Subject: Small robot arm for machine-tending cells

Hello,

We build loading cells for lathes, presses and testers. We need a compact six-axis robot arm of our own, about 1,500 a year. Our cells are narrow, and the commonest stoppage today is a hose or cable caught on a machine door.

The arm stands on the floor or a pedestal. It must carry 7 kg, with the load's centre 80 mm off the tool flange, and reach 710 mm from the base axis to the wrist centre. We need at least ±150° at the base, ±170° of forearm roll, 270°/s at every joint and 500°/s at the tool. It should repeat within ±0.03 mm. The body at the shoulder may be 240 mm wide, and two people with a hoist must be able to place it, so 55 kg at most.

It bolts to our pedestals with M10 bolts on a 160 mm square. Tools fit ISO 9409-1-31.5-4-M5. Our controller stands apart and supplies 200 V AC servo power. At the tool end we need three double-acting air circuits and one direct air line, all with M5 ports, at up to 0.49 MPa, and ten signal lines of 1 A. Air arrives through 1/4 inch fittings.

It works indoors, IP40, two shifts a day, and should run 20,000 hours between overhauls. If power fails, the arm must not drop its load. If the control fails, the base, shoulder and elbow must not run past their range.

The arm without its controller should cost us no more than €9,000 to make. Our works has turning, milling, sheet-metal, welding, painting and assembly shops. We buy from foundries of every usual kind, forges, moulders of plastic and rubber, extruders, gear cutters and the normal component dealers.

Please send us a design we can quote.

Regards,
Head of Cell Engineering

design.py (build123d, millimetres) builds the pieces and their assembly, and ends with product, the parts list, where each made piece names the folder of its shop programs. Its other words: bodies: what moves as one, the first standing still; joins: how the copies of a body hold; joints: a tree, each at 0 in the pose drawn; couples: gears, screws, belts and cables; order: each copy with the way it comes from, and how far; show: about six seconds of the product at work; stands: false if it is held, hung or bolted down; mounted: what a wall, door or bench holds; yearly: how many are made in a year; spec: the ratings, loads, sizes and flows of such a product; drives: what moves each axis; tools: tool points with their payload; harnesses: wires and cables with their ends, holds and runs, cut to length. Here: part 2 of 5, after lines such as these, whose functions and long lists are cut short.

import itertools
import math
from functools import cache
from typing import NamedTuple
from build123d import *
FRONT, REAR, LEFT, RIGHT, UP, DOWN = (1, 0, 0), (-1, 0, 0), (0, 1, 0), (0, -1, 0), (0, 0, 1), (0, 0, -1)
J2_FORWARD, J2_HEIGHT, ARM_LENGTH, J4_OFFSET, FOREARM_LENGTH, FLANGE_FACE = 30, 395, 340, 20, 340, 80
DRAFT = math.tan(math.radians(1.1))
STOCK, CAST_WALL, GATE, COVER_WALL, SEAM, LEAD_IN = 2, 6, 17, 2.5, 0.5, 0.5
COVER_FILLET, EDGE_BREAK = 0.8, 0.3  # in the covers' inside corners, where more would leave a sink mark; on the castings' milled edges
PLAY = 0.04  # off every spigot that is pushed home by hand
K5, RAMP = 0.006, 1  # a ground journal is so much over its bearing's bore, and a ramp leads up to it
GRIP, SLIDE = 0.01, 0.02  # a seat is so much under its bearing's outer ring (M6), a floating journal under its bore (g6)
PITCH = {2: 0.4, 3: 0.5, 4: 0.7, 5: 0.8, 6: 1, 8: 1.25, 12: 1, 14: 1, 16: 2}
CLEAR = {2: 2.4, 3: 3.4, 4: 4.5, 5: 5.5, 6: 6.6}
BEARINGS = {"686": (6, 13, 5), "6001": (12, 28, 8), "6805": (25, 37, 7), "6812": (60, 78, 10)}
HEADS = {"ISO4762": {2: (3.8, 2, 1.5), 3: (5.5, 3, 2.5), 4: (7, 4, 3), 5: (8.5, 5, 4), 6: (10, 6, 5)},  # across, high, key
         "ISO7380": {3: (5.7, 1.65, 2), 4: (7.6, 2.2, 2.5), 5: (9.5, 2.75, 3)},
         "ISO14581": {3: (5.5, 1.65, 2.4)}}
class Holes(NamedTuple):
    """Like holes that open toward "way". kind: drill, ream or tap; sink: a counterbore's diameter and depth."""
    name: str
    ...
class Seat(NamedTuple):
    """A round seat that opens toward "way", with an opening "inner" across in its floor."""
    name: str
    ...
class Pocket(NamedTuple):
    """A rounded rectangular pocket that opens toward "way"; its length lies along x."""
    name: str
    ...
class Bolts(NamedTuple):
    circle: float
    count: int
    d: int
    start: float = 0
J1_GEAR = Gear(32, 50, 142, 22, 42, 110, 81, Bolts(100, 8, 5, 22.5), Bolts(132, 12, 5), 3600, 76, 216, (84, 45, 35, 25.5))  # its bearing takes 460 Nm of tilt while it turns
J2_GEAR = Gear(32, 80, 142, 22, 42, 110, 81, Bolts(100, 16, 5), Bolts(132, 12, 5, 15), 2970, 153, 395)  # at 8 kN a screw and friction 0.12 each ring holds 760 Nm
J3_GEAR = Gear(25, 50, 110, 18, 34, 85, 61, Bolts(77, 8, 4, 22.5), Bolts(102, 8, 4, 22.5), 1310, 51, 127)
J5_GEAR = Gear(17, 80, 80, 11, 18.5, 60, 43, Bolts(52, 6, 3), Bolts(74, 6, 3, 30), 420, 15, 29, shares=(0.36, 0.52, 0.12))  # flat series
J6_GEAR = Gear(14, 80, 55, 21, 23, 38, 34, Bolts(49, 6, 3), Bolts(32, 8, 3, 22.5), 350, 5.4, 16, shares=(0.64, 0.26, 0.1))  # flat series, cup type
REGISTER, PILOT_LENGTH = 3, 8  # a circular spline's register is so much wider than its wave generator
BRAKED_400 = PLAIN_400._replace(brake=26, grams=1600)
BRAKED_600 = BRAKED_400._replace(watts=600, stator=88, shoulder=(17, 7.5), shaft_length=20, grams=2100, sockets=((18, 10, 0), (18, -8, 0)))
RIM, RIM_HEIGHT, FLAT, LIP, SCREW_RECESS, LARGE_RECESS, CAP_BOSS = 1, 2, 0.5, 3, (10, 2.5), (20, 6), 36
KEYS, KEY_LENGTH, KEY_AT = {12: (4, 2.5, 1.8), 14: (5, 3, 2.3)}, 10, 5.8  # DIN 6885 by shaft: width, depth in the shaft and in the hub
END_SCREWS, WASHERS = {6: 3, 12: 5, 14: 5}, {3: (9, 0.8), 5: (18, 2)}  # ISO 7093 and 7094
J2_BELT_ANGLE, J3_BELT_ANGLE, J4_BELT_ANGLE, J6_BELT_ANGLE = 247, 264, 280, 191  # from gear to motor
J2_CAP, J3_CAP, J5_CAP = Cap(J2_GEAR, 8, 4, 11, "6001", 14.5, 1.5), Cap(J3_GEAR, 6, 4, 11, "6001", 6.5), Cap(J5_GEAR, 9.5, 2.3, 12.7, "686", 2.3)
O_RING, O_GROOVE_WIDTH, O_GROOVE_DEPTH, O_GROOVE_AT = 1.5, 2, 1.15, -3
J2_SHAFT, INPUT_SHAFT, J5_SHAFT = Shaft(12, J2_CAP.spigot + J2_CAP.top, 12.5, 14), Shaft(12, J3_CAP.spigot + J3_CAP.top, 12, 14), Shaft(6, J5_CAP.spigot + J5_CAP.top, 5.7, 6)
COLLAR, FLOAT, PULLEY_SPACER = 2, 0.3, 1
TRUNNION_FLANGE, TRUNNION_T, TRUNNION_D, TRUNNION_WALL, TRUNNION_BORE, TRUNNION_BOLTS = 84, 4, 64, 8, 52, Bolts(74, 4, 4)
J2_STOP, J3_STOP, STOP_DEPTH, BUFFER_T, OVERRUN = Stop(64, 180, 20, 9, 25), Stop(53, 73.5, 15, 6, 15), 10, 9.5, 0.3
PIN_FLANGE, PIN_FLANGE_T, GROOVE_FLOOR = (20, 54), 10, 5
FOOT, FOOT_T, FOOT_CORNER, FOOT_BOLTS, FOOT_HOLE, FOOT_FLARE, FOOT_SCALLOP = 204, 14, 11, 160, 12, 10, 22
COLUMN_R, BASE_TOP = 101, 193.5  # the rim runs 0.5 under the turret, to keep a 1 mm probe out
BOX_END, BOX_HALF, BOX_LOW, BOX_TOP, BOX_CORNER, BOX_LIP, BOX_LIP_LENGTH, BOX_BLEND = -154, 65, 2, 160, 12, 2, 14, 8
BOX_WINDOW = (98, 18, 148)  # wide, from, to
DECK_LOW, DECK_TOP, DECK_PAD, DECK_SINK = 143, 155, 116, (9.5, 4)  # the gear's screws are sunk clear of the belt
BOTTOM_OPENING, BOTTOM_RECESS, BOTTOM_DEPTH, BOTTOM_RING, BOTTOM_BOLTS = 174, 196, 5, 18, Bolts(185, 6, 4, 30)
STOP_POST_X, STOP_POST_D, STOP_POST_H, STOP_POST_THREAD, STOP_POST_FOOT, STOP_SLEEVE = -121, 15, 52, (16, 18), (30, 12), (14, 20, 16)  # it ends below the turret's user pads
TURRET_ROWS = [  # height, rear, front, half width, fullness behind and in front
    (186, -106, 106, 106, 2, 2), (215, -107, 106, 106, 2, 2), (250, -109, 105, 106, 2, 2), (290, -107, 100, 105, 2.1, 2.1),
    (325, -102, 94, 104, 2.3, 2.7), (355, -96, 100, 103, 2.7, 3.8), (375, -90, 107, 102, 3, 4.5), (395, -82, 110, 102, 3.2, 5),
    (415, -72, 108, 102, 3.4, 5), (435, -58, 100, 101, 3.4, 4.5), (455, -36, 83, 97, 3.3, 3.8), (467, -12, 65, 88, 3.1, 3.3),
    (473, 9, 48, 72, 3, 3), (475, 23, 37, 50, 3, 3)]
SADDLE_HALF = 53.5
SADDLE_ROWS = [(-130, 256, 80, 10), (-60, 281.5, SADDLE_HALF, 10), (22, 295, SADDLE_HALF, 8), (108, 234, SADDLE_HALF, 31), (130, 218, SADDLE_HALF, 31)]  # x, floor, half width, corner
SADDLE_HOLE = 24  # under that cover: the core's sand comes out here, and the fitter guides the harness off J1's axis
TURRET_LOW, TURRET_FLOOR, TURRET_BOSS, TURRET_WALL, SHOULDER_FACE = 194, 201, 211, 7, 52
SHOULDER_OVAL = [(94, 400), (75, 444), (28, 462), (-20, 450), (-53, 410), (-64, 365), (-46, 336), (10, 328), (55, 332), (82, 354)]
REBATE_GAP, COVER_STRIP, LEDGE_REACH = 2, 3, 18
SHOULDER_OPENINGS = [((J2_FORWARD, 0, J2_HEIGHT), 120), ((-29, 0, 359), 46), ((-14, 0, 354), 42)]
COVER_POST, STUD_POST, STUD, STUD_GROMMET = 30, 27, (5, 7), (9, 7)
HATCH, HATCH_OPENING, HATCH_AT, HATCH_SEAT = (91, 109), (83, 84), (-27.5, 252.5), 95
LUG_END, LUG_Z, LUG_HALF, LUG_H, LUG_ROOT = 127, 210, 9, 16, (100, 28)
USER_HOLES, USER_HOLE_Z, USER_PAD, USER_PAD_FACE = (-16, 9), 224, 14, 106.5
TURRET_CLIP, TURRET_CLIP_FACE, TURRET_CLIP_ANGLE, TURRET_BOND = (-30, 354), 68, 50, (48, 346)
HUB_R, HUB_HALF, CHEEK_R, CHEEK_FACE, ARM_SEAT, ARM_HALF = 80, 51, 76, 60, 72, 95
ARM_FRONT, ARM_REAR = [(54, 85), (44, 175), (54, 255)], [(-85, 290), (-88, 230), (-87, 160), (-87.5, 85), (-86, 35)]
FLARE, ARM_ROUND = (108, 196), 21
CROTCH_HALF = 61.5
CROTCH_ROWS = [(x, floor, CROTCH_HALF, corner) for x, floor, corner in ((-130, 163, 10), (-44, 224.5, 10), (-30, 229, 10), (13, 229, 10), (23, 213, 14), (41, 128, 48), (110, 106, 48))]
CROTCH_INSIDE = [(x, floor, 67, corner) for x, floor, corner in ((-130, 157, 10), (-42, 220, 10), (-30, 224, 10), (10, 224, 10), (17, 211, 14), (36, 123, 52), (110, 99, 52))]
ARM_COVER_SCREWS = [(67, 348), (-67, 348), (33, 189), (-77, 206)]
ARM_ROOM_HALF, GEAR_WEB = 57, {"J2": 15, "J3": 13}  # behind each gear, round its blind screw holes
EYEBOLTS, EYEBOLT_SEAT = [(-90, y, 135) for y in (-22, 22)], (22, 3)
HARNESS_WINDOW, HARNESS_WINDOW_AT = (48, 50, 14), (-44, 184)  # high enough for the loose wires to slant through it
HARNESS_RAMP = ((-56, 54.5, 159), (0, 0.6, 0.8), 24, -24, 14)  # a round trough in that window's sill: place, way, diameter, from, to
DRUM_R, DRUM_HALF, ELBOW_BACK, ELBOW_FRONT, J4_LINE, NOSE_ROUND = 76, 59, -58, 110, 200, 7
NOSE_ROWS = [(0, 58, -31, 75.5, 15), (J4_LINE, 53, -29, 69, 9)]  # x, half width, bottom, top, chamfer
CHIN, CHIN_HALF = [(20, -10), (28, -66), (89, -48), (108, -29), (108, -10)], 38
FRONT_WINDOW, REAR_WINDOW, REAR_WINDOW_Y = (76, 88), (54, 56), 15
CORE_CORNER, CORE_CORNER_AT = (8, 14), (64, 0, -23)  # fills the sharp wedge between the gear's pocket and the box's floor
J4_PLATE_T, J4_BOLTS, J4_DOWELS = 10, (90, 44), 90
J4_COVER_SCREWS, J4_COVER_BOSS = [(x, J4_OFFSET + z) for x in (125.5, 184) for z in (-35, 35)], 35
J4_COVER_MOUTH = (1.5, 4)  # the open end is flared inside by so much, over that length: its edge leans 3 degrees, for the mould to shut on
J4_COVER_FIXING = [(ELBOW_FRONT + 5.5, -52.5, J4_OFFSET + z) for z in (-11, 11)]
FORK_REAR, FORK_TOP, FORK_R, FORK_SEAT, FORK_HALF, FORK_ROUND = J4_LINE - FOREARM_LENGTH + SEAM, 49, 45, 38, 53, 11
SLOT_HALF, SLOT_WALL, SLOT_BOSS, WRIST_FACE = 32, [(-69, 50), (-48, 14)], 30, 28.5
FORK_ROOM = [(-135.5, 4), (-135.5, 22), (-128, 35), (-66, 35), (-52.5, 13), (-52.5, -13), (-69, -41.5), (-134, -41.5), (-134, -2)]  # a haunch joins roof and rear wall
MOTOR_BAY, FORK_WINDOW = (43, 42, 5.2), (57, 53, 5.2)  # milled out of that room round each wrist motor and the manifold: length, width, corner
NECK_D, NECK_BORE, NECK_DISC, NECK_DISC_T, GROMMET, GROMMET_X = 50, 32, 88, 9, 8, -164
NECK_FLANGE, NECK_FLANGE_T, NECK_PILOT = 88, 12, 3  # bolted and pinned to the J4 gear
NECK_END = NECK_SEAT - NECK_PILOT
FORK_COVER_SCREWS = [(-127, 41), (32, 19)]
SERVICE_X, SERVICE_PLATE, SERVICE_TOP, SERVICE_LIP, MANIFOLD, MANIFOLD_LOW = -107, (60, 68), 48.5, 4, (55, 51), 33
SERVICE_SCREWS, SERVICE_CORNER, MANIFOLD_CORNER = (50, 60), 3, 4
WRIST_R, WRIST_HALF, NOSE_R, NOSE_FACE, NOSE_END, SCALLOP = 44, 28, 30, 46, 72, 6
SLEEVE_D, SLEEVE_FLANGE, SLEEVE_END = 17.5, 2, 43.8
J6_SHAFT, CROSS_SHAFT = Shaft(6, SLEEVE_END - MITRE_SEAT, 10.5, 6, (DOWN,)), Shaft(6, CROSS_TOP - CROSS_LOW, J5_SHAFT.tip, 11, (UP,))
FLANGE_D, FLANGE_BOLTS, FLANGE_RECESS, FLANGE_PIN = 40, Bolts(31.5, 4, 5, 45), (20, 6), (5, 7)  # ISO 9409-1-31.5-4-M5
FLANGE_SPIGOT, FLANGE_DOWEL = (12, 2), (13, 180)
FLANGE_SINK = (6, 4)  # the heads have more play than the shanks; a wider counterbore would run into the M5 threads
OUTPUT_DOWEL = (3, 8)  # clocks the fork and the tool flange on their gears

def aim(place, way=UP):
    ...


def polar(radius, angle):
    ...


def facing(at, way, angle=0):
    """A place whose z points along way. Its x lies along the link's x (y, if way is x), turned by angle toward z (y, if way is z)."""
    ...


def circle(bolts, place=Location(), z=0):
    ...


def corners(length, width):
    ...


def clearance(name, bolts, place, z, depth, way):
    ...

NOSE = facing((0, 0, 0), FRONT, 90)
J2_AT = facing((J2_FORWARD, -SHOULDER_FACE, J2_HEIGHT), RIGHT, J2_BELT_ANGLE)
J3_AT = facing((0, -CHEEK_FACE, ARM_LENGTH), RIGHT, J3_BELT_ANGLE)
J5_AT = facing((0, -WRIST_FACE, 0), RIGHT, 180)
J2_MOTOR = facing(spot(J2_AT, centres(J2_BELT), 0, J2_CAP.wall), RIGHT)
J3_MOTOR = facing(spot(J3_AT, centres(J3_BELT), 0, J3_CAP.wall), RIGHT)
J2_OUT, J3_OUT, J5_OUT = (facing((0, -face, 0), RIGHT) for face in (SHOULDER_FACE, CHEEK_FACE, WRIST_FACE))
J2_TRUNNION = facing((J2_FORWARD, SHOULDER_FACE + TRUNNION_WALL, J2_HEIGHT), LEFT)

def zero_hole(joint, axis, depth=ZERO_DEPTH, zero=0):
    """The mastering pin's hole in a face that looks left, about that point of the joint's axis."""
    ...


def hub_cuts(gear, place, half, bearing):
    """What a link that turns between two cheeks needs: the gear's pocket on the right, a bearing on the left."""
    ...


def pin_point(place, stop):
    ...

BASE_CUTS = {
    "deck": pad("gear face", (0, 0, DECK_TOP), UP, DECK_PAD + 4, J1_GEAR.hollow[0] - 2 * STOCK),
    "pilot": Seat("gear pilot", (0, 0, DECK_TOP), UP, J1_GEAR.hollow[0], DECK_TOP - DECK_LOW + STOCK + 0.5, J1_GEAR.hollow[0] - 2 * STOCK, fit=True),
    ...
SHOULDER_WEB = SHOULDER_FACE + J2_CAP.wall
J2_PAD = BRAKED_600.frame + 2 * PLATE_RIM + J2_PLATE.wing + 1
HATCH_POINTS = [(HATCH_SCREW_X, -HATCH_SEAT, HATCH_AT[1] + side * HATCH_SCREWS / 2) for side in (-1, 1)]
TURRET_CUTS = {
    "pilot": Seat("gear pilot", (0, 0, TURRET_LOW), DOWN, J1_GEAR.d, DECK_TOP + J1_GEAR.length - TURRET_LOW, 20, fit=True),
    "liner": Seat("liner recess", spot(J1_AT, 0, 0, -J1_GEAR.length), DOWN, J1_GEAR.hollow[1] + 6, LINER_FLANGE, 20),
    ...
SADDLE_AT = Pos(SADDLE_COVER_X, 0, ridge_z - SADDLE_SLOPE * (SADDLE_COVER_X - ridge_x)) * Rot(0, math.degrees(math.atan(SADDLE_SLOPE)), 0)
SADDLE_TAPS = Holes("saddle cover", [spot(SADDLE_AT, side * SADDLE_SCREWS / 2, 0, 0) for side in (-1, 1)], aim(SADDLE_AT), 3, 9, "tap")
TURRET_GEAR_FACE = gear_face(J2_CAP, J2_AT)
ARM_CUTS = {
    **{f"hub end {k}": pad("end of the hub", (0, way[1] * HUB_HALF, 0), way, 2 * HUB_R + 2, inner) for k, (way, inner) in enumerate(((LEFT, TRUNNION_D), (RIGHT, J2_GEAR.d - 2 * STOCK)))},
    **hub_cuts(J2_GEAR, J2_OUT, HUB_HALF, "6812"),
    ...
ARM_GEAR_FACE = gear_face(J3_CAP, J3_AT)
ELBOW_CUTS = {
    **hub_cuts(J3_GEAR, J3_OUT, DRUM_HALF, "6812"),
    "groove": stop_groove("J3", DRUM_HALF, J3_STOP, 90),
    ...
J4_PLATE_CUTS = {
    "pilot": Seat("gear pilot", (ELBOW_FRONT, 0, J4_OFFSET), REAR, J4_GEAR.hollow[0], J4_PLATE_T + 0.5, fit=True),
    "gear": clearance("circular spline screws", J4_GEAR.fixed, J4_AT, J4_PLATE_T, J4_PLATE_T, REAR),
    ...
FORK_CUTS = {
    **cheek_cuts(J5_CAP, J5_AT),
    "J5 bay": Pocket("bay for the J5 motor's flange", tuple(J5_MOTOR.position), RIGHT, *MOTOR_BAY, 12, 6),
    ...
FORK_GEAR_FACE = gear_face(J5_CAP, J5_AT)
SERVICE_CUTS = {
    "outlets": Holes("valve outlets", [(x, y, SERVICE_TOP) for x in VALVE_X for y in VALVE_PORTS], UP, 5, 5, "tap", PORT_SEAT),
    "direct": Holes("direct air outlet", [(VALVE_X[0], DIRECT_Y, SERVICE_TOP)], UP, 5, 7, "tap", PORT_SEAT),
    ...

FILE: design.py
WRIST_CUTS = {
    **hub_cuts(J5_GEAR, J5_OUT, WRIST_HALF, "6805"),
    "J5 zero": zero_hole("J5", (0, WRIST_HALF, 0)),
    "pilot": Seat("J6 gear pilot", (NOSE_FACE, 0, 0), FRONT, J6_GEAR.spline, NOSE_FACE - SLEEVE_END + SLEEVE_FLANGE, fit=True),
    "sleeve": Holes("bore for the bearing sleeve", [(SLEEVE_END - SLEEVE_FLANGE, 0, 0)], FRONT, SLEEVE_D, 37, "ream"),
    "gear": Holes("J6 gear screws", circle(J6_GEAR.fixed, NOSE, NOSE_FACE), FRONT, 3, 8, "tap")}

OUTPUT_FACE = NOSE_FACE + J6_GEAR.length
FLANGE_CUTS = {
    "tool": Holes("tool screws", circle(FLANGE_BOLTS, z=FLANGE_FACE), UP, FLANGE_BOLTS.d, FLANGE_FACE - OUTPUT_FACE, "tap"),
    "pin": Holes("tool pin", [(FLANGE_BOLTS.circle / 2, 0, FLANGE_FACE)], UP, *FLANGE_PIN, "ream"),
    "dowel": Holes("dowel", [(*polar(*FLANGE_DOWEL), OUTPUT_FACE)], DOWN, OUTPUT_DOWEL[0] + 0.02, OUTPUT_DOWEL[1] / 2 + 0.5, "ream"),
    "gear": Holes("gear screws", circle(J6_GEAR.moving, z=FLANGE_FACE), UP, CLEAR[3], FLANGE_FACE - OUTPUT_FACE, sink=FLANGE_SINK)}


# ================================================================ features, each added to the part being built
def rod(at, way, d, start, end, mode=Mode.ADD, draft=0):
    """A round boss on the line through "at" along "way"; with draft it narrows from start to end."""
    plane = Plane(facing(at, way)).offset(min(start, end))
    radii = (d / 2, d / 2 - draft * abs(end - start))[::1 if end > start else -1]
    add(Solid.make_cone(*radii, abs(end - start), plane) if draft else Solid.make_cylinder(d / 2, abs(end - start), plane), mode=mode)


def block(at, way, length, width, corner, start, end, mode=Mode.ADD):
    with BuildSketch(Plane(facing(at, way)).offset(start)) as outline:
        RectangleRounded(length, width, corner) if corner else Rectangle(length, width)
    extrude(outline.sketch, end - start, mode=mode)


def across(points, half, corner=0, mode=Mode.ADD):
    """A side profile, extruded to both sides."""
    with BuildSketch(Plane.XZ) as outline:
        Polygon(*points, align=None)
        if corner:
            fillet(outline.vertices(), corner)
    extrude(outline.sketch, half, both=True, mode=mode)


def turn(profile, mode=Mode.ADD):
    """A profile of (radius, z), revolved about z."""
    with BuildSketch(Plane.XZ) as section:
        Polygon(*profile, align=None)
    revolve(section.sketch, Axis.Z, mode=mode)


def drum(radius, half, mode=Mode.ADD, edge=1):
    """A barrel about y, drafted both ways from its middle."""
    end = radius - DRAFT * half
    with BuildSketch() as section:
        Polygon((0, -half), (end - edge, -half), (end, edge - half), (radius, 0), (end, half - edge), (end - edge, half), (0, half), align=None)
    revolve(section.sketch.rotate(Axis.Y, 90), Axis.Y, mode=mode)


def steps(*stations, lead=LEAD_IN, inside=False):
    """One side of a turned profile, from stations (diameter, from z, to z) in rising order, with a lead-in at both ends."""
    points = [(d / 2, z) for d, *ends in stations for z in ends]
    (first, low), (last, high), way = points[0], points[-1], lead if inside else -lead
    return [(first + way, low), (first, low + lead), *points[1:-1], (last, high - lead), (last + way, high)]


def tube(outside, inside=None):
    """A turned body between two such sides."""
    turn([*outside, *(inside[::-1] if inside else [(0, outside[-1][1]), (0, outside[0][1])])])


def pilot_drill(holes):
    """Diameter and depth of the drill that goes first."""
    if holes.kind == "tap":
        return round(holes.d - PITCH[holes.d], 1), holes.depth + 3.5 * PITCH[holes.d]
    if holes.kind == "ream":
        return round(holes.d - (0.2 if holes.d < 13 else 0.5), 1), holes.depth + 1
    return holes.d, holes.depth


def hole_profile(holes):
    d, depth = pilot_drill(holes)
    mouth = [(holes.sink[0] / 2, 0), (holes.sink[0] / 2, -holes.sink[1]), (holes.d / 2, -holes.sink[1])] if holes.sink else [(holes.d / 2, 0)]
    finished = [(holes.d / 2, -holes.depth), (d / 2, -holes.depth)] if d < holes.d else []
    return [(0, 0), *mouth, *finished, (d / 2, -depth), (0, -depth - d / 2 * math.tan(math.radians(20)))]


def groove_outline(groove):
    with BuildSketch() as outline:
        with BuildLine(mode=Mode.PRIVATE):
            path = CenterArc((0, 0), groove.radius, -groove.end, groove.end - groove.start)
        SlotArc(path, groove.width)
    return outline.sketch


def machine(*cuts):
    """Takes holes, seats, pockets and grooves out of the part."""
    tools = []
    for cut in cuts:
        with BuildPart(mode=Mode.PRIVATE) as tool:
            if isinstance(cut, Holes):
                turn(hole_profile(cut))
            elif isinstance(cut, Seat):
                mouth = [(cut.d / 2 + LEAD_IN, 0), (cut.d / 2, -LEAD_IN)] if cut.fit else [(cut.d / 2, 0)]
                turn([(0, 0), *mouth, (cut.d / 2, -cut.depth), (0, -cut.depth)])
            elif isinstance(cut, Pocket):
                block((0, 0, 0), UP, cut.length, cut.width, cut.corner, -cut.depth, 0)
            else:
                extrude(groove_outline(cut), STOP_DEPTH, dir=DOWN)
        tools += [tool.part.moved(facing(at, cut.way)) for at in (cut.points if isinstance(cut, Holes) else [cut.at])]
    add(tools, mode=Mode.SUBTRACT)


def core_out(*seats):
    """Adds to a casting's room what is cored of these seats: their shape less the stock."""
    for seat in seats:
        if seat.cored:
            with BuildPart(mode=Mode.PRIVATE) as core:
                rod(seat.at, seat.way, seat.d - 2 * STOCK, STOCK - seat.depth, STOCK + 1)
                fillet(core.edges().sort_by(Axis(seat.at, seat.way))[0], CAST_WALL / 2)
            add(core.part)
        else:
            rod(seat.at, seat.way, seat.inner, -seat.depth - CAST_WALL, 9)


def gear_pad(gear, place, mode=Mode.ADD):
    """The pad for a gear inside a cheek; its sloping rim leads the gear in."""
    rod(place.position, LEFT, gear.spline + 14, -2, STOCK, mode, 1.5)


def keep(way, level):
    """Cuts away all that lies beyond that coordinate, toward "way"."""
    split(bisect_by=Plane(tuple(abs(c) * level for c in way), z_dir=way), keep=Keep.BOTTOM)


def channel(rows, top):
    """The gap between two cheeks: a trough through rows of (x, floor, half width, corner radius)."""
    with BuildPart() as gap:
        for x, floor, half, corner in rows:
            with BuildSketch(Plane.YZ.offset(x)) as section:
                with Locations((0, floor)):
                    Rectangle(2 * half, top - floor, align=(Align.CENTER, Align.MIN))
                fillet(section.vertices().group_by(Axis.Y)[0], corner)
        loft(ruled=True)
    return gap.part


class Shell(NamedTuple):
    """A moulded cover: its outside, the room under it, the bosses in that room, and the screw recesses."""
    outside: Part
    room: Part
    bosses: list
    recesses: list


def screw_wells(points, way, screw=3, reach=40):
    """For recessed screws that bear COVER_WALL above these points: the bosses, and what is cored out of them."""
    head = HEADS["ISO7380"][screw][0] / 2 + 0.5
    with BuildPart() as boss:
        rod((0, 0, 0), UP, 2 * head + 3.2, 0, reach, draft=-DRAFT)
    with BuildPart() as recess:
        turn([(0, 0), (CLEAR[screw] / 2, 0), (CLEAR[screw] / 2 + 0.05, COVER_WALL), (head, COVER_WALL), (head + 2 * DRAFT * reach, reach), (0, reach)])
    return [[shape.part.moved(facing(at, way)) for at in points] for shape in (boss, recess)]


def socket_bosses(points, way, d, straight):
    """Hollow bosses that end at these points and don't show outside; so much of the bore has no draft."""
    with BuildPart() as boss:
        turn([(d / 2, 0), (d / 2 + 1.7, 0), (d / 2 + 2.1, 20), (d / 2 - 0.3, 20), (d / 2, straight)])
    return [boss.part.moved(facing(at, way)) for at in points], []


def moulded(shell):
    with BuildPart() as room:
        add(shell.room)
        add(shell.bosses, mode=Mode.SUBTRACT)
    with BuildPart() as cover:
        add(shell.outside)
        add([room.part, *shell.recesses], mode=Mode.SUBTRACT)
    return cover.part


def beyond(shape, way, level):
    """What lies of a shape beyond that coordinate, toward "way"."""
    with BuildPart() as rest:
        add(shape)
        keep(tuple(-c for c in way), level)
    return rest.part


# ================================================================ base
def box_section(x, grow=0):
    """The rear box across x: widest at the top of the foot, where the mould parts."""
    half, top = BOX_HALF + grow, BOX_TOP + grow
    narrow = half - DRAFT * (top - FOOT_T)
    with BuildSketch(Plane.YZ.offset(x)) as section:
        Polygon((-half, BOX_LOW - min(grow, 0)), (half, BOX_LOW - min(grow, 0)), (narrow, top), (-narrow, top), align=None)
        fillet(section.vertices(), BOX_CORNER - 0.5 + min(grow, 0))
    return section.sketch


def column_radius(z):
    return COLUMN_R - DRAFT * (z - FOOT_T)


@cache
def base_body():
    top, rear = BASE_TOP + STOCK, BOX_END - STOCK
    with BuildPart() as blend:  # the column, and the box that runs into it
        rod((0, 0, 0), UP, 2 * column_radius(-FOOT_T), -FOOT_T, top, draft=DRAFT)
        extrude(box_section(0), rear)
        fillet([e for e in blend.edges() if all(BOX_END < (e @ t).X < 0 for t in (0, 1))], BOX_BLEND)
        keep(DOWN, FOOT_T - 1)
    with BuildPart() as body:
        with BuildSketch(Plane.XZ):  # the column's flare into the foot
            with BuildLine():
                flare = RadiusArc((COLUMN_R + FOOT_FLARE, FOOT_T), (column_radius(FOOT_T + 2 * FOOT_FLARE) - 0.1, FOOT_T + 2 * FOOT_FLARE), 2.7 * FOOT_FLARE)
                Polyline(flare @ 1, (0, (flare @ 1).Y), (0, FOOT_T), flare @ 0)
            make_face()
        revolve()
        with BuildSketch(Plane.XY.offset(FOOT_T), mode=Mode.PRIVATE) as foot:
            Rectangle(FOOT, FOOT)
            chamfer(foot.vertices(), FOOT_CORNER)
            fillet(foot.vertices(), FOOT_CORNER / 2)
        extrude(foot.sketch, top, taper=1.1, mode=Mode.INTERSECT)
        for x, y in corners(FOOT_BOLTS, FOOT_BOLTS):  # room for the floor bolts' washers
            rod((x, y, FOOT_T), UP, FOOT_SCALLOP, 0, 2 * FOOT_FLARE, Mode.SUBTRACT, -DRAFT)
        extrude(foot.sketch, -FOOT_T - STOCK, taper=1.1)
        extrude(box_section(0), rear)
        add(blend.part)
        loft([box_section(BOX_END + BOX_LIP_LENGTH, -0.2), box_section(BOX_END + 2, BOX_LIP), box_section(rear, BOX_LIP)], ruled=True)
        rod((STOP_POST_X, 0, BOX_TOP), UP, STOP_POST_FOOT[0] + 8, -1, 1 + STOCK, draft=1)  # the post's pad is cast with its chamfer
        rod((0, -FOOT / 2, FOOT_T), RIGHT, GATE, -3, 0)  # where the gate is milled off
    return body.part


@cache
def base_room():
    """The motor room under the deck, the gear's well over it, and the rear box"""
    under, over, top = DECK_LOW + 1, DECK_TOP - 2, BASE_TOP + STOCK + 1
    pilot, (wide, low, high) = J1_GEAR.hollow[0] / 2 - STOCK, BOX_WINDOW
    with BuildPart() as room:
        with BuildSketch(Plane.XZ) as section:
            Polygon((0, -STOCK - 1), (BOTTOM_OPENING / 2, -STOCK - 1), (BOTTOM_OPENING / 2, BOTTOM_RING), (COLUMN_R - CAST_WALL, BOTTOM_RING),
                    (column_radius(under) - CAST_WALL, under), (DECK_PAD / 2 - 2, under), (DECK_PAD / 2 - 2, DECK_LOW - STOCK), (pilot, DECK_LOW - STOCK),
                    (pilot, DECK_TOP + STOCK), (DECK_PAD / 2, DECK_TOP + STOCK), (DECK_PAD / 2, over), (column_radius(over) - CAST_WALL, over),
                    (column_radius(top) - CAST_WALL, top), (0, top), align=None)
            fillet([v for v in section.vertices() if v.X > BOTTOM_OPENING / 2 + 1 and v.Y < BASE_TOP], 5)
        revolve()
        with BuildPart() as box:
            extrude(box_section(-BOTTOM_OPENING / 4, -CAST_WALL), BOX_END + BOX_LIP_LENGTH + BOTTOM_OPENING / 4)
            block((BOX_END, 0, (low + high) / 2), REAR, wide, high - low, 4, -BOX_LIP_LENGTH - 1, STOCK + 1)
            rod((0, 0, 0), UP, 2 * COLUMN_R - 4, under - 6, top, Mode.SUBTRACT)
            block((0, 0, 0), UP, FOOT + 2, FOOT, 0, 0, BOTTOM_RING + 6, Mode.SUBTRACT)
            block((STOP_POST_X, 0, BOX_TOP), DOWN, STOP_POST_FOOT[0], 2 * BOX_HALF, 0, 0, STOP_POST_THREAD[1], Mode.SUBTRACT)  # the rib under the stop post
        for at in BASE_CUTS["motor"].points:
            rod(at, UP, 14, -STOCK, under - at[2] + 1, Mode.SUBTRACT, -2 * DRAFT)
    return room.part


def make_base():
    with BuildPart() as base:
        add(base_body())
        add(base_room(), mode=Mode.SUBTRACT)
        keep(DOWN, 0)
        keep(UP, BASE_TOP)
        keep(REAR, BOX_END)
        machine(*BASE_CUTS.values())
    return base.part


# ================================================================ turret
def even(rows, count):
    """Rows at even steps, on curves that pass through the given ones and never overshoot them."""
    spans = [math.hypot(b[0] - a[0], max(abs(v - u) for u, v in zip(a[1:4], b[1:4]))) for a, b in zip(rows, rows[1:])]
    rates = [[(v - u) / h for u, v in zip(a, b)] for a, b, h in zip(rows, rows[1:], spans)]
    slopes = [rates[0], *([2 * p * q / (p + q) if p * q > 0 else 0 for p, q in zip(a, b)] for a, b in zip(rates, rates[1:])), rates[-1]]
    for i in range(count):
        s, k = i * sum(spans) / (count - 1), 0
        while k < len(spans) - 1 and s > spans[k]:
            s, k = s - spans[k], k + 1
        t, h = s / spans[k], spans[k]
        yield [(1 + 2 * t) * (1 - t) ** 2 * a + t * (1 - t) ** 2 * h * p + t * t * (3 - 2 * t) * b + t * t * (t - 1) * h * q
               for a, b, p, q in zip(rows[k], rows[k + 1], slopes[k], slopes[k + 1])]


def turret_ring(z, rear, front, half, full_rear, full_front, count=32):
    for k in range(count):
        c, s = polar(1, 360 * k / count)
        full = full_front if c > 0 else full_rear
        reach = (abs(c) ** full + abs(s) ** full) ** (-1 / full)
        yield Vector((rear + front) / 2 + (front - rear) / 2 * reach * c, half * reach * s, z)


@cache
def turret_skin(wall=0):
    """The turret's outside, round below and a forward-leaning barrel above; with wall, the surface so far under it."""
    rings = [list(turret_ring(*row)) for row in even(TURRET_ROWS, 22)]
    wires = []
    for i, ring in enumerate(rings):
        below, above, n = rings[max(i - 1, 0)], rings[min(i + 1, len(rings) - 1)], len(ring)
        points = [p - (ring[(k + 1) % n] - ring[k - 1]).cross(above[k] - below[k]).normalized() * wall for k, p in enumerate(ring)]
        if i in (0, len(rings) - 1):
            points = [Vector(p.X, p.Y, ring[0].Z - wall * bool(i)) for p in points]
        points.append(points[0])
        halves = [points[:n // 2 + 1], points[n // 2:]]
        wires.append(Wire([Edge.make_spline(h, [Vector(0, h[1].Y, 0), Vector(0, -h[-2].Y, 0)], parameters=list(range(len(h))), scale=False) for h in halves]))
    return Solid.make_loft(wires)


def shoulder_outline(inset):
    with BuildSketch(Plane.XZ) as outline:
        with BuildLine():
            ring = [Vector(p) for p in SHOULDER_OVAL]
            Spline([p + (ring[(k + 1) % len(ring)] - ring[k - 1]).normalized().rotate(Axis.Z, 90) * inset for k, p in enumerate(ring)], periodic=True)
        make_face()
    return outline.sketch


def hatch_outline(inset):
    with BuildSketch(Plane.XZ) as outline:
        with Locations(HATCH_AT):
            RectangleRounded(HATCH[0] - 2 * inset, HATCH[1] - 2 * inset, 10 - inset)
    return outline.sketch


def window(outline, inset, side, draft=0, start=SHOULDER_WEB + 0.5, end=120):
    """An outline carried sideways through the turret's wall."""
    with BuildPart() as prism:
        loft([outline(inset + draft * (y - start)).moved(Pos(0, side * y, 0)) for y in (start, end)], ruled=True)
    return prism.part


def cover_patches(inset, depth):
    """What lies within the three covers' outlines, down to that depth under the turret's skin."""
    with BuildPart() as patches:
        add([window(outline, inset, side, start=SADDLE_HALF) for outline, side in ((shoulder_outline, 1), (shoulder_outline, -1), (hatch_outline, -1))])
        add(turret_skin(depth), mode=Mode.SUBTRACT)
    return patches.part


@cache
def turret_body():
    rebates = cover_patches(-REBATE_GAP / 2, COVER_WALL + REBATE_GAP)  # the covers lie flush
    with BuildPart() as body:
        add(turret_skin())
        keep(DOWN, TURRET_LOW - STOCK)
        add(channel(SADDLE_ROWS, 500), mode=Mode.SUBTRACT)
        add(rebates, mode=Mode.SUBTRACT)
        gear_pad(J2_GEAR, J2_AT)
        for at in TURRET_CUTS["user"].points:
            rod(at, RIGHT, USER_PAD - STOCK, -STOCK, 4, draft=-0.5)
        with BuildSketch(Plane.XZ) as lug:  # it meets the J1 stop
            Polygon(*[(x, LUG_Z + side * high / 2) for x, high, side in ((*LUG_ROOT, -1), (LUG_END, LUG_H, -1), (LUG_END, LUG_H, 1), (*LUG_ROOT, 1))], align=None)
            fillet(lug.vertices().group_by(Axis.X)[-1], 5)
        extrude(amount=LUG_HALF, both=True, taper=3)
    return body.part


@cache
def turret_room():
    """The hollow of body and cheeks, round the webs, the motor wall and the bosses"""
    web, pin = SHOULDER_WEB - SEAM, pin_point(J2_TRUNNION, J2_STOP)
    ledges = cover_patches(-LEDGE_REACH, TURRET_WALL + REBATE_GAP - SEAM)
    with BuildPart() as room:
        add(turret_skin(TURRET_WALL))
        add(ledges, mode=Mode.SUBTRACT)
        keep(DOWN, TURRET_FLOOR)
        add(channel([(x, floor - CAST_WALL - (x > J2_FORWARD) * 3, half + CAST_WALL, corner + 4) for x, floor, half, corner in SADDLE_ROWS], 500), mode=Mode.SUBTRACT)
        block((HATCH_AT[0] - 14, 0, HATCH_AT[1] - 2), RIGHT, 120, 110, 0, SHOULDER_FACE, web + 0.2, Mode.SUBTRACT)
        block(TURRET_CUTS["motor pad"].at, RIGHT, J2_PAD - 2, J2_PAD - 2, 9, -2 * STOCK, -0.5, Mode.SUBTRACT)
        block(J2_MOTOR.position, RIGHT, BRAKED_600.frame + 5.5, BRAKED_600.frame + 5.5, 8, -14, STOCK + 1)
        block((HATCH_AT[0], 0, HATCH_AT[1]), RIGHT, *HATCH_OPENING, 8, SHOULDER_WEB + 4, 108)
        block((pin[0], 0, pin[2]), LEFT, PIN_FLANGE[0] + 8, PIN_FLANGE[1] + 6, 13.5, SHOULDER_WEB + 8, 108)
        for way, flange in ((LEFT, TRUNNION_FLANGE), (RIGHT, J2_GEAR.spline)):
            for at, d in SHOULDER_OPENINGS:
                rod(at, way, d, SHOULDER_WEB + 4, 108)
            rod((J2_FORWARD, 0, J2_HEIGHT), way, flange + 1, web - 1, SHOULDER_WEB + STOCK, Mode.SUBTRACT)
        block(pin, LEFT, PIN_FLANGE[0] + 4, PIN_FLANGE[1] + 2, 11.5, web - 1 - pin[1], STOCK, Mode.SUBTRACT)
        for at in TURRET_CUTS["motor"].points:
            rod(at, RIGHT, 10, -14, -1, Mode.SUBTRACT)
        for (x, y, z), side in zip(HATCH_POINTS, (-1, 1)):
            block((x, y, z + 1.5 * side), RIGHT, 18, 14, 2, -11, 20, Mode.SUBTRACT)
        for name, d in (("clip", 13), ("bond", 11)):
            rod(TURRET_CUTS[name].points[0], LEFT, d, web - 1 - TURRET_CLIP_FACE, STOCK, Mode.SUBTRACT)
        for at in TURRET_CUTS["user"].points:
            rod(at, LEFT, 14, -17, 0, Mode.SUBTRACT)
        turn([(J1_GEAR.d / 2 - 14, TURRET_LOW), (J1_GEAR.d / 2 + 10, TURRET_LOW), (J1_GEAR.d / 2 + 3, TURRET_BOSS), (J1_GEAR.d / 2 - 10, TURRET_BOSS)], Mode.SUBTRACT)
        rod((0, 0, 0), UP, J1_GEAR.d - 10, TURRET_LOW, TURRET_FLOOR + 4, Mode.SUBTRACT)
        rod((0, 0, 0), UP, TURRET_CUTS["way"].inner, TURRET_LOW - STOCK - 1, TURRET_BOSS)
        rod(SADDLE_AT.position, aim(SADDLE_AT), SADDLE_HOLE, -2 * CAST_WALL, 1)
        core_out(TURRET_CUTS["cap"], TURRET_CUTS["trunnion"])
    return room.part


def make_turret():
    with BuildPart() as turret:
        add(turret_body())
        add(turret_room(), mode=Mode.SUBTRACT)
        keep(DOWN, TURRET_LOW)
        machine(*TURRET_CUTS.values(), TURRET_GEAR_FACE, SADDLE_TAPS)
    return turret.part


def turret_shell(outline, side, fixings):
    with BuildPart() as outside:
        add(window(outline, REBATE_GAP / 2 - SEAM / 2, side, DRAFT))
        add(turret_skin(), mode=Mode.INTERSECT)
    return Shell(outside.part, turret_skin(COVER_WALL), *fixings)


def cover_strip(outline, side, bosses=()):
    """The foam strip under a cover's rim, at its free thickness"""
    with BuildPart() as strip:
        add(window(outline, REBATE_GAP - SEAM, side))
        add(window(outline, REBATE_GAP - SEAM + COVER_STRIP, side), mode=Mode.SUBTRACT)
        add(turret_skin(COVER_WALL), mode=Mode.INTERSECT)
        add([turret_skin(COVER_WALL + COVER_STRIP), *bosses], mode=Mode.SUBTRACT)
    return strip.part


def shoulder_points(side, post=0):
    return [(J2_FORWARD + x * TRUNNION_BOLTS.circle / 2, side * (SHOULDER_WEB + TRUNNION_T + post), J2_HEIGHT) for x in (1, -1)]


def shoulder_shell(side):
    """The left cover snaps flush onto two ball studs, and comes off only with a screwdriver; the right one guards a belt, and is screwed on."""
    if side > 0:
        return turret_shell(shoulder_outline, side, socket_bosses(shoulder_points(side, STUD_POST), LEFT, STUD_GROMMET[0], 2.5))
    return turret_shell(shoulder_outline, side, screw_wells(shoulder_points(side, COVER_POST), RIGHT, 4, 16))


def hatch_shell():
    return turret_shell(hatch_outline, -1, screw_wells(HATCH_POINTS, RIGHT, 3, 16))


def make_left_shoulder_cover():
    return moulded(shoulder_shell(1))


def make_right_shoulder_cover():
    return moulded(shoulder_shell(-1))


def make_motor_hatch():
    return moulded(hatch_shell())


# ================================================================ upper arm
def arm_outline(inset, y):
    """The arm from the side: it bows backward between hub and elbow."""
    with BuildSketch(Plane.XZ.offset(-y)) as outline:
        with BuildLine():
            top = CenterArc((0, ARM_LENGTH), CHEEK_R - inset, -14, 180)
            low = CenterArc((0, 0), HUB_R - 3 - inset, 196, 182)
            Spline(low @ 1, *[(x - inset, z) for x, z in ARM_FRONT], top @ 0, tangents=(low % 1, top % 0))
            Spline(top @ 1, *[(x + inset, z) for x, z in ARM_REAR], low @ 0, tangents=(top % 1, low % 0))
        make_face()
    return outline.sketch

@cache
def arm_skin(wall=0):
    """The arm's outside with its covers: narrow at the hub, flared to the cheeks, rounded all round."""
    narrow, wide, reach, (start, end) = HUB_HALF - 1 - wall, ARM_HALF - wall, ARM_HALF + 5, (z + 0.35 * wall for z in FLARE)
    with BuildPart() as skin:
        loft([arm_outline(wall, 0), arm_outline(wall + 1.1 * DRAFT * reach, reach)], ruled=True)
        with BuildSketch(Plane.YZ):
            with BuildLine():
                flare = Bezier((narrow, start), (narrow, (2 * start + end) / 3), (wide, (start + 2 * end) / 3), (wide, end))
                Polyline(flare @ 1, (wide, ARM_LENGTH + 100), (-1, ARM_LENGTH + 100), (-1, -100), (narrow, -100), flare @ 0)
            make_face()
        extrude(amount=120, both=True, mode=Mode.INTERSECT)
        rim = [e for e in skin.edges() if min((e @ 0).Y, (e @ 1).Y) > 1 and abs((e @ 0).Z - (e @ 0.5).Z) > 0.01]
        fillet(rim, ARM_ROUND - wall)
        mirror(about=Plane.XZ)
    return skin.part


@cache
def arm_body():
    with BuildPart() as body:
        add(arm_skin())
        keep(LEFT, ARM_SEAT + STOCK)
        keep(RIGHT, -ARM_SEAT - STOCK)
        drum(HUB_R, HUB_HALF + STOCK, edge=STOCK + 1)
        rod((0, 0, -HUB_R - SEAM), DOWN, GATE, -3, 0)  # where the gate is milled off
        add(channel(CROTCH_ROWS, ARM_LENGTH + 100), mode=Mode.SUBTRACT)
        gear_pad(J3_GEAR, J3_AT)
    return body.part


@cache
def arm_room():
    """The hollow of hub and trunk, with a window on each side at the J3 motor, the left one widened for the harness"""
    web, wall = J2_GEAR.length + GEAR_WEB["J2"] - SHOULDER_FACE, HUB_HALF - STOP_DEPTH - GROOVE_FLOOR
    with BuildPart() as room:
        add(arm_skin(CAST_WALL))
        keep(LEFT, ARM_ROOM_HALF)
        keep(RIGHT, -ARM_ROOM_HALF)
        add(channel(CROTCH_INSIDE, ARM_LENGTH + 100), mode=Mode.SUBTRACT)
        rod((0, 0, 0), LEFT, 2 * (HUB_R - CAST_WALL - 1), 0, wall)
        rod((0, 0, 0), LEFT, J2_GEAR.d + 2 * CAST_WALL, -HUB_HALF, web, Mode.SUBTRACT)
        rod((0, 0, 0), LEFT, J2_GEAR.d - 30, web - GEAR_WEB["J2"] + CAST_WALL, web + 1)
        rod((0, 0, 0), LEFT, 2 * (HUB_R + CAST_WALL), wall, HUB_HALF, Mode.SUBTRACT)
        for corner, reach in ((11, 2 * CAST_WALL - CROTCH_HALF - STOCK), (15, ARM_SEAT + STOCK + 1)):  # round the motor's flange, and its body
            block((J3_MOTOR.position.X, 0, J3_MOTOR.position.Z), LEFT, BRAKED_400.frame + 5, BRAKED_400.frame + 6, corner, -ARM_SEAT - STOCK - 1, reach)
        block((HARNESS_WINDOW_AT[0], 0, HARNESS_WINDOW_AT[1]), LEFT, *HARNESS_WINDOW, ARM_ROOM_HALF - 2, ARM_SEAT + STOCK + 1)
        rod(*HARNESS_RAMP)
        for at in EYEBOLTS:
            rod(at, FRONT, EYEBOLT_SEAT[0] + 6, 0, 25, Mode.SUBTRACT, 0.24)
        core_out(*(ARM_CUTS[name] for name in ("pocket", "bearing", "cap", "trunnion")))
    return room.part


def make_upper_arm():
    with BuildPart() as arm:
        add(arm_body())
        add(arm_room(), mode=Mode.SUBTRACT)
        keep(LEFT, ARM_SEAT)
        keep(RIGHT, -ARM_SEAT)
        machine(*ARM_CUTS.values(), ARM_GEAR_FACE)
    return arm.part


def side_shell(skin, seat, screws, side):
    way = (0, side, 0)
    return Shell(beyond(skin(), way, side * seat), beyond(skin(COVER_WALL), way, side * (seat - 1)), *screw_wells([(x, side * seat, z) for x, z in screws], way))


def arm_shell(side):
    return side_shell(arm_skin, ARM_SEAT, ARM_COVER_SCREWS, side)


def make_left_arm_cover():
    return moulded(arm_shell(1))


def make_right_arm_cover():
    return moulded(arm_shell(-1))


# ================================================================ elbow
def nose_section(x, inset=0, rise=0):
    """The forearm's chamfered box across x, with a slight ridge above and below for draft; rise makes both ridges higher."""
    (x0, *rear), (x1, *front) = NOSE_ROWS
    half, low, top, corner = (a + (b - a) * (x - x0) / (x1 - x0) for a, b in zip(rear, front))
    half, low, top, corner = half - inset, low + inset, top - inset, corner - 0.6 * inset
    fall = DRAFT * (half - corner)
    side = [(half - corner, low + fall), (half, low + corner), (half, top - corner), (half - corner, top - fall)]
    with BuildSketch(Plane.YZ.offset(x)) as section:
        Polygon((0, low - rise), *side, (0, top + rise), *[(-y, z) for y, z in side[::-1]], align=None)
        fillet([v for v in section.vertices() if abs(v.X) > 1], max(NOSE_ROUND - inset, 3))
    return section.sketch


def nose(start, end, inset=0, mode=Mode.ADD):
    loft([nose_section(start, inset), nose_section(end, inset)], ruled=True, mode=mode)


def chin(inset):
    """The bulge under the box that clears the J4 motor's pulley"""
    with BuildSketch(Plane.XZ) as outline:
        Polygon(*CHIN, align=None)
        if inset:
            offset(amount=-inset, kind=Kind.INTERSECTION)
    extrude(outline.sketch, CHIN_HALF - inset, both=True, taper=1.1)


@cache
def elbow_body():
    with BuildPart() as body:
        drum(DRUM_R, DRUM_HALF + STOCK, edge=STOCK + 1)
        nose(0, ELBOW_FRONT + STOCK)
        chin(0)
        keep(REAR, ELBOW_BACK - STOCK)
    return body.part


@cache
def elbow_room():
    """The J4 motor's room, beside the J3 gear's pocket"""
    web, wall = J3_GEAR.length + GEAR_WEB["J3"] - CHEEK_FACE, DRUM_HALF - STOP_DEPTH - GROOVE_FLOOR
    with BuildPart() as room:
        rod((0, 0, 0), LEFT, 2 * (DRUM_R - CAST_WALL - 0.5), -DRUM_HALF + CAST_WALL + 4, wall)
        nose(J3_GEAR.d / 2 + 4, ELBOW_FRONT - 12, 5)
        rod((0, 0, 0), LEFT, 2 * (J3_STOP.radius + GROOVE_FLOOR) + J3_STOP.groove, wall, DRUM_HALF, Mode.SUBTRACT)
        block((0, 0, J4_OFFSET), FRONT, *FRONT_WINDOW, 8, 10, ELBOW_FRONT + STOCK + 1)
        chin(5)
        keep(REAR, ELBOW_BACK + 10)
        rod((0, 0, 0), LEFT, 2 * (DRUM_R - CAST_WALL), -DRUM_HALF, web, Mode.SUBTRACT)
        block(CORE_CORNER_AT, RIGHT, *CORE_CORNER, 0, CHIN_HALF - 5, DRUM_HALF, Mode.SUBTRACT)
        rod((0, 0, 0), LEFT, J3_GEAR.d - 24, web - GEAR_WEB["J3"] + CAST_WALL, web + 1)
        block((ELBOW_BACK, REAR_WINDOW_Y, 0), REAR, *REAR_WINDOW, 8, -12, STOCK + 1)
        core_out(ELBOW_CUTS["pocket"], ELBOW_CUTS["bearing"])
    return room.part


def make_elbow_housing():
    with BuildPart() as housing:
        add(elbow_body())
        add(elbow_room(), mode=Mode.SUBTRACT)
        keep(FRONT, ELBOW_FRONT)
        keep(REAR, ELBOW_BACK)
        keep(LEFT, DRUM_HALF)
        keep(RIGHT, -DRUM_HALF)
        machine(*ELBOW_CUTS.values())
    return housing.part


def elbow_shell():
    shapes = []
    for wall in (0, COVER_WALL):
        with BuildPart() as shape:
            with BuildSketch(Plane(facing((ELBOW_BACK + bool(wall), 0, 0), REAR))):
                RectangleRounded(2 * (DRUM_HALF - 1.5 - wall), 2 * DRUM_R, 5)
            extrude(amount=DRUM_R + ELBOW_BACK + 2, taper=2)
            drum(DRUM_R - wall, DRUM_HALF + 2, Mode.INTERSECT)
            if wall:
                fillet([e for e in shape.edges() if abs(e.center().Y) > DRUM_HALF - 3 * wall and e.center().X < ELBOW_BACK], COVER_FILLET)
        shapes.append(shape.part)
    return Shell(*shapes, *screw_wells(ELBOW_CUTS["cover"].points, REAR))


def make_elbow_cover():
    return moulded(elbow_shell())


def j4_half(side, rear, front, past=0):
    """Keeps what lies on that side, between two drafted ends."""
    lean = 0.55 * DRAFT * DRUM_HALF
    with BuildSketch() as plan:
        Polygon((rear, -side * past), (front, -side * past), (front - lean, side * DRUM_HALF), (rear + lean, side * DRUM_HALF), align=None)
    extrude(plan.sketch, DRUM_R + 10, both=True, mode=Mode.INTERSECT)


def j4_shell(side):
    """Half of the box round the J4 gear. Four spacers stand in inserts on the left; screws go in on the right."""
    way, rear, front, (rise, length), over = (0, side, 0), ELBOW_FRONT + SEAM / 2, J4_LINE - SEAM, J4_COVER_MOUTH, 8
    with BuildPart() as outside:
        nose(rear - over, front + over)
        j4_half(side, rear, front)
    with BuildPart() as room:
        loft([nose_section(x, COVER_WALL, higher) for x, higher in ((rear - 2 * over, rise), (rear + LEAD_IN, rise), (rear + length, 0), (front + over, 0))], ruled=True)
        j4_half(side, rear - over, front - COVER_WALL, COVER_WALL)
        fillet(room.faces().sort_by(Axis.X)[-1].edges().sort_by(Axis((0, 0, 0), way))[3:], COVER_FILLET)
        rod((front, 0, J4_OFFSET), FRONT, NECK_DISC + 2 * SEAM, -over, over)
    shapes = outside.part, room.part
    points = [(x, side * J4_COVER_BOSS, z) for x, z in J4_COVER_SCREWS]
    if side < 0:
        return Shell(*shapes, *screw_wells(points + J4_COVER_FIXING, way))
    return Shell(*shapes, *socket_bosses(points, way, 4, 2.5))


def make_left_j4_cover():
    return moulded(j4_shell(1))


def make_right_j4_cover():
    return moulded(j4_shell(-1))


def j4_plate_outline():
    return nose_section(ELBOW_FRONT + J4_PLATE_T, COVER_WALL)


def make_j4_plate():
    with BuildPart() as plate:
        extrude(j4_plate_outline(), J4_PLATE_T, dir=REAR)
        machine(*J4_PLATE_CUTS.values())
    return plate.part


# ================================================================ fork and wrist
def fork_outline(inset, y, rear):
    lean = math.degrees(math.asin((FORK_TOP - FORK_R) / -FORK_REAR))
    with BuildSketch(Plane.XZ.offset(-y)) as outline:
        with BuildLine():
            end = CenterArc((0, 0), FORK_R - inset, lean - 90, 180 - 2 * lean)
            rise = (end @ 1).Y + ((end @ 1).X - rear - inset) * math.tan(math.radians(lean))
            Polyline(end @ 1, (rear + inset, rise), (rear + inset, -rise), end @ 0)
        make_face()
    return outline.sketch


@cache
def fork_skin(wall=0, rear=FORK_REAR):
    half = FORK_HALF - wall
    with BuildPart() as skin:
        loft([fork_outline(wall, 0, rear), fork_outline(wall + DRAFT * half, half, rear)], ruled=True)
        fillet(skin.edges().group_by(Axis.Y)[-1].sort_by(Axis.X)[1:], FORK_ROUND - wall)
        if wall:
            fillet(skin.faces().sort_by(Axis.X)[0].edges().sort_by(Axis.Y)[1:], COVER_FILLET)
        mirror(about=Plane.XZ)
    return skin.part


@cache
def fork_body():
    with BuildPart() as slot:
        across([*SLOT_WALL, *[(x, -z) for x, z in SLOT_WALL[::-1]], (FORK_R + 5, -FORK_TOP - 1), (FORK_R + 5, FORK_TOP + 1)], SLOT_HALF)
        for way in (LEFT, RIGHT):  # the cheeks thicken round the wrist
            rod((0, 0, 0), way, 2 * (WRIST_R - 1.5), SLOT_BOSS, SLOT_HALF + 1, Mode.SUBTRACT, -0.3)
        gear_pad(J5_GEAR, J5_AT, Mode.SUBTRACT)
    with BuildPart() as body:
        add(fork_skin(0, FORK_REAR - STOCK - SEAM))
        keep(LEFT, FORK_SEAT + STOCK)
        keep(RIGHT, -FORK_SEAT - STOCK)
        rod((FORK_REAR, 0, 0), REAR, NECK_DISC + 2 * STOCK, -2, NECK_DISC_T)  # the disc ties the neck to the motor room's floor and roof, and fills the J4 covers' opening
        add(slot.part, mode=Mode.SUBTRACT)
        rod((FORK_REAR, 0, 0), REAR, NECK_D, -2, FORK_REAR - NECK_END)
        rod((NECK_END, 0, 0), FRONT, NECK_FLANGE, -STOCK, NECK_FLANGE_T)
        fillet([e for e in body.edges().filter_by(GeomType.CIRCLE) if math.isclose(2 * e.radius, NECK_D)], CAST_WALL / 2)
    return body.part


@cache
def fork_room():
    """The room for both wrist motors, open to each side, to the neck and to the service plate"""
    with BuildPart() as room:
        across(FORK_ROOM, FORK_SEAT + STOCK + 1, 3)
        block((SERVICE_X, 0, 0), UP, FORK_WINDOW[0] - 2 * STOCK, FORK_WINDOW[1] - 2 * STOCK, 4, MANIFOLD_LOW - 1 + STOCK, FORK_TOP + 1)
        core_out(FORK_CUTS["neck"], FORK_CUTS["cap"])
        for holes in (FORK_CUTS["J5 motor"], FORK_CUTS["J6 motor"]):
            for at in holes.points:
                rod(at, holes.way, 13, -11, STOCK + 2, Mode.SUBTRACT)
    return room.part


def make_fork():
    with BuildPart() as fork:
        add(fork_body())
        add(fork_room(), mode=Mode.SUBTRACT)
        for way in (LEFT, RIGHT):  # the covers' seats, which end at the disc
            block((0, 0, 0), way, 2 * (SEAM - FORK_REAR), 2 * FORK_HALF, 0, FORK_SEAT, FORK_HALF, Mode.SUBTRACT)
        with BuildSketch(Plane.YZ.offset(FORK_REAR)):  # the rear face and the disc's rim run beside the J4 covers, and are milled
            Circle(NECK_DISC)
            Circle(NECK_DISC / 2, mode=Mode.SUBTRACT)
        extrude(amount=-NECK_DISC_T - 1, mode=Mode.SUBTRACT)
        keep(REAR, NECK_END)
        machine(*FORK_CUTS.values(), FORK_GEAR_FACE)
    return fork.part


def fork_shell(side):
    return side_shell(fork_skin, FORK_SEAT, FORK_COVER_SCREWS, side)


def make_left_fork_cover():
    return moulded(fork_shell(1))


def make_right_fork_cover():
    return moulded(fork_shell(-1))


def make_service_plate():
    """The plate with seven air ports and the signal socket; its underside is the valves' manifold."""
    with BuildPart() as plate:
        block((SERVICE_X, 0, 0), UP, *SERVICE_PLATE, SERVICE_CORNER, SERVICE_TOP - SERVICE_LIP, SERVICE_TOP)
        block((SERVICE_X, 0, 0), UP, *MANIFOLD, MANIFOLD_CORNER, MANIFOLD_LOW, SERVICE_TOP - SERVICE_LIP)
        machine(*SERVICE_CUTS.values())
    return plate.part


@cache
def wrist_body():
    with BuildPart() as body:
        rod((0, 0, 0), FRONT, 2 * NOSE_R, 0, NOSE_FACE + STOCK)
        keep(LEFT, WRIST_HALF + STOCK)
        keep(RIGHT, -WRIST_HALF - STOCK)
        drum(WRIST_R, WRIST_HALF + STOCK, edge=STOCK + 1)
    return body.part


@cache
def wrist_room():
    """The J5 gear's pocket and the mitre gears' chamber"""
    with BuildPart() as room:
        core_out(WRIST_CUTS["pocket"])
        rod((0, 0, 0), LEFT, WRIST_CUTS["bearing"].inner, -WRIST_HALF, WRIST_HALF + STOCK + 1)
    return room.part


def make_wrist_housing():
    with BuildPart() as housing:
        add(wrist_body())
        add(wrist_room(), mode=Mode.SUBTRACT)
        keep(FRONT, NOSE_FACE)
        keep(LEFT, WRIST_HALF)
        keep(RIGHT, -WRIST_HALF)
        machine(*WRIST_CUTS.values())
    return housing.part


# ================================================================ turned pieces; each profile is (outside, inside), z rising
def two_seats(bearing, low, high):
    """A bore with a bearing flush in each end: the lower is pressed against the shoulder, the upper slides (H7) and stays off it."""
    _, outer, width = BEARINGS[bearing]
    floor = high - width - FLOAT
    return steps((outer - GRIP, low, low + width), (outer - 2, low + width, floor), (outer + GRIP, floor, high), lead=0.3, inside=True)


def cap_profile(cap):
    rim, bolts = cap.flange - cap.step, cap.gear.fixed
    stations = [(cap.gear.wave + REGISTER - PLAY, -cap.spigot, 0), (cap.gear.spline, 0, rim), (bolts.circle - 2 * CLEAR[bolts.d], rim, cap.flange), (CAP_BOSS, cap.flange, cap.top)]
    return steps(*((d, low, high) for d, low, high in stations if high > low)), two_seats(cap.bearing, -cap.spigot, cap.top)


def cap_groove(cap):
    """Root diameter and sides of the O-ring's groove."""
    return cap.gear.wave + REGISTER - 2 * O_GROOVE_DEPTH, O_GROOVE_AT - O_GROOVE_WIDTH / 2, O_GROOVE_AT + O_GROOVE_WIDTH / 2


def cap_holes(cap):
    posts = Holes("cover posts", circle(Bolts(TRUNNION_BOLTS.circle, 2, 4, -J2_BELT_ANGLE), z=cap.flange), UP, 4, 8, "tap")  # blind: the grease lies behind
    rim = cap.flange - cap.step
    return [clearance("gear screws", cap.gear.fixed, Location(), rim, rim, UP), *([posts] if cap is J2_CAP else [])]


def input_cap(cap):
    """Carries the input shaft's sealed bearings, closes the gear and centres it in the cheek"""
    root, low, high = cap_groove(cap)
    with BuildPart() as part:
        tube(*cap_profile(cap))
        turn([(root / 2, low), (root / 2 + 2, low), (root / 2 + 2, high), (root / 2, high)], Mode.SUBTRACT)
        machine(*cap_holes(cap))
    return part.part


def make_j2_input_cap():
    return input_cap(J2_CAP)


def make_j3_input_cap():
    return input_cap(J3_CAP)


def make_j5_input_cap():
    return input_cap(J5_CAP)


def shaft_ends(shaft):
    return {DOWN: LEAD_IN - COLLAR - shaft.seat, UP: shaft.journal + shaft.tip}  # each short of its hub's face, so that the washer clamps the hub


def collar_d(d):
    """What bears on a bearing's inner ring, and stays off its seal."""
    return d * 4 / 3 - 0.4


def shaft_profile(shaft):
    low, high = shaft_ends(shaft).values()
    return steps((shaft.d - PLAY / 2, low, -COLLAR), (collar_d(shaft.d), -COLLAR, 0), (shaft.d + K5, 0, shaft.journal - FLOAT - RAMP), (shaft.d - PLAY / 2, shaft.journal - FLOAT, high), lead=0.3), None


def shaft_flats(shaft):
    low, high = shaft_ends(shaft).values()
    return [(low, -COLLAR - 1), *([] if shaft.d in KEYS else [(shaft.journal - FLOAT, high)])]


def end_hole(d, z, way):
    return Holes("end screw", [(0, 0, z)], way, END_SCREWS[d], 2 * END_SCREWS[d], "tap")


def key_seats(d, end):
    """The key's seat near the end of a shaft, if it is large enough for one."""
    return [Pocket("key seat", (d / 2, 0, end - KEY_AT), FRONT, KEYS[d][0], KEY_LENGTH, KEYS[d][0] / 2 - 0.1, KEYS[d][1])] if d in KEYS else []


def flats(radius, spans, sides=(FRONT,)):
    for way in sides:
        for low, high in spans:
            block((0, 0, (low + high) / 2), way, 4 * radius, high - low, 0, radius, radius + 5, Mode.SUBTRACT)


def input_shaft(shaft):
    """Each hub sits on a flat or a key"""
    ends = shaft_ends(shaft)
    with BuildPart() as part:
        tube(*shaft_profile(shaft))
        flats(shaft.d / 2 - FLAT, shaft_flats(shaft))
        machine(*(end_hole(shaft.d, ends[way], way) for way in shaft.tapped), *key_seats(shaft.d, ends[UP]))
    return part.part


def make_j2_input_shaft():
    return input_shaft(J2_SHAFT)


def make_input_shaft():
    return input_shaft(INPUT_SHAFT)


def make_j5_input_shaft():
    return input_shaft(J5_SHAFT)


def make_j6_input_shaft():
    return input_shaft(J6_SHAFT)
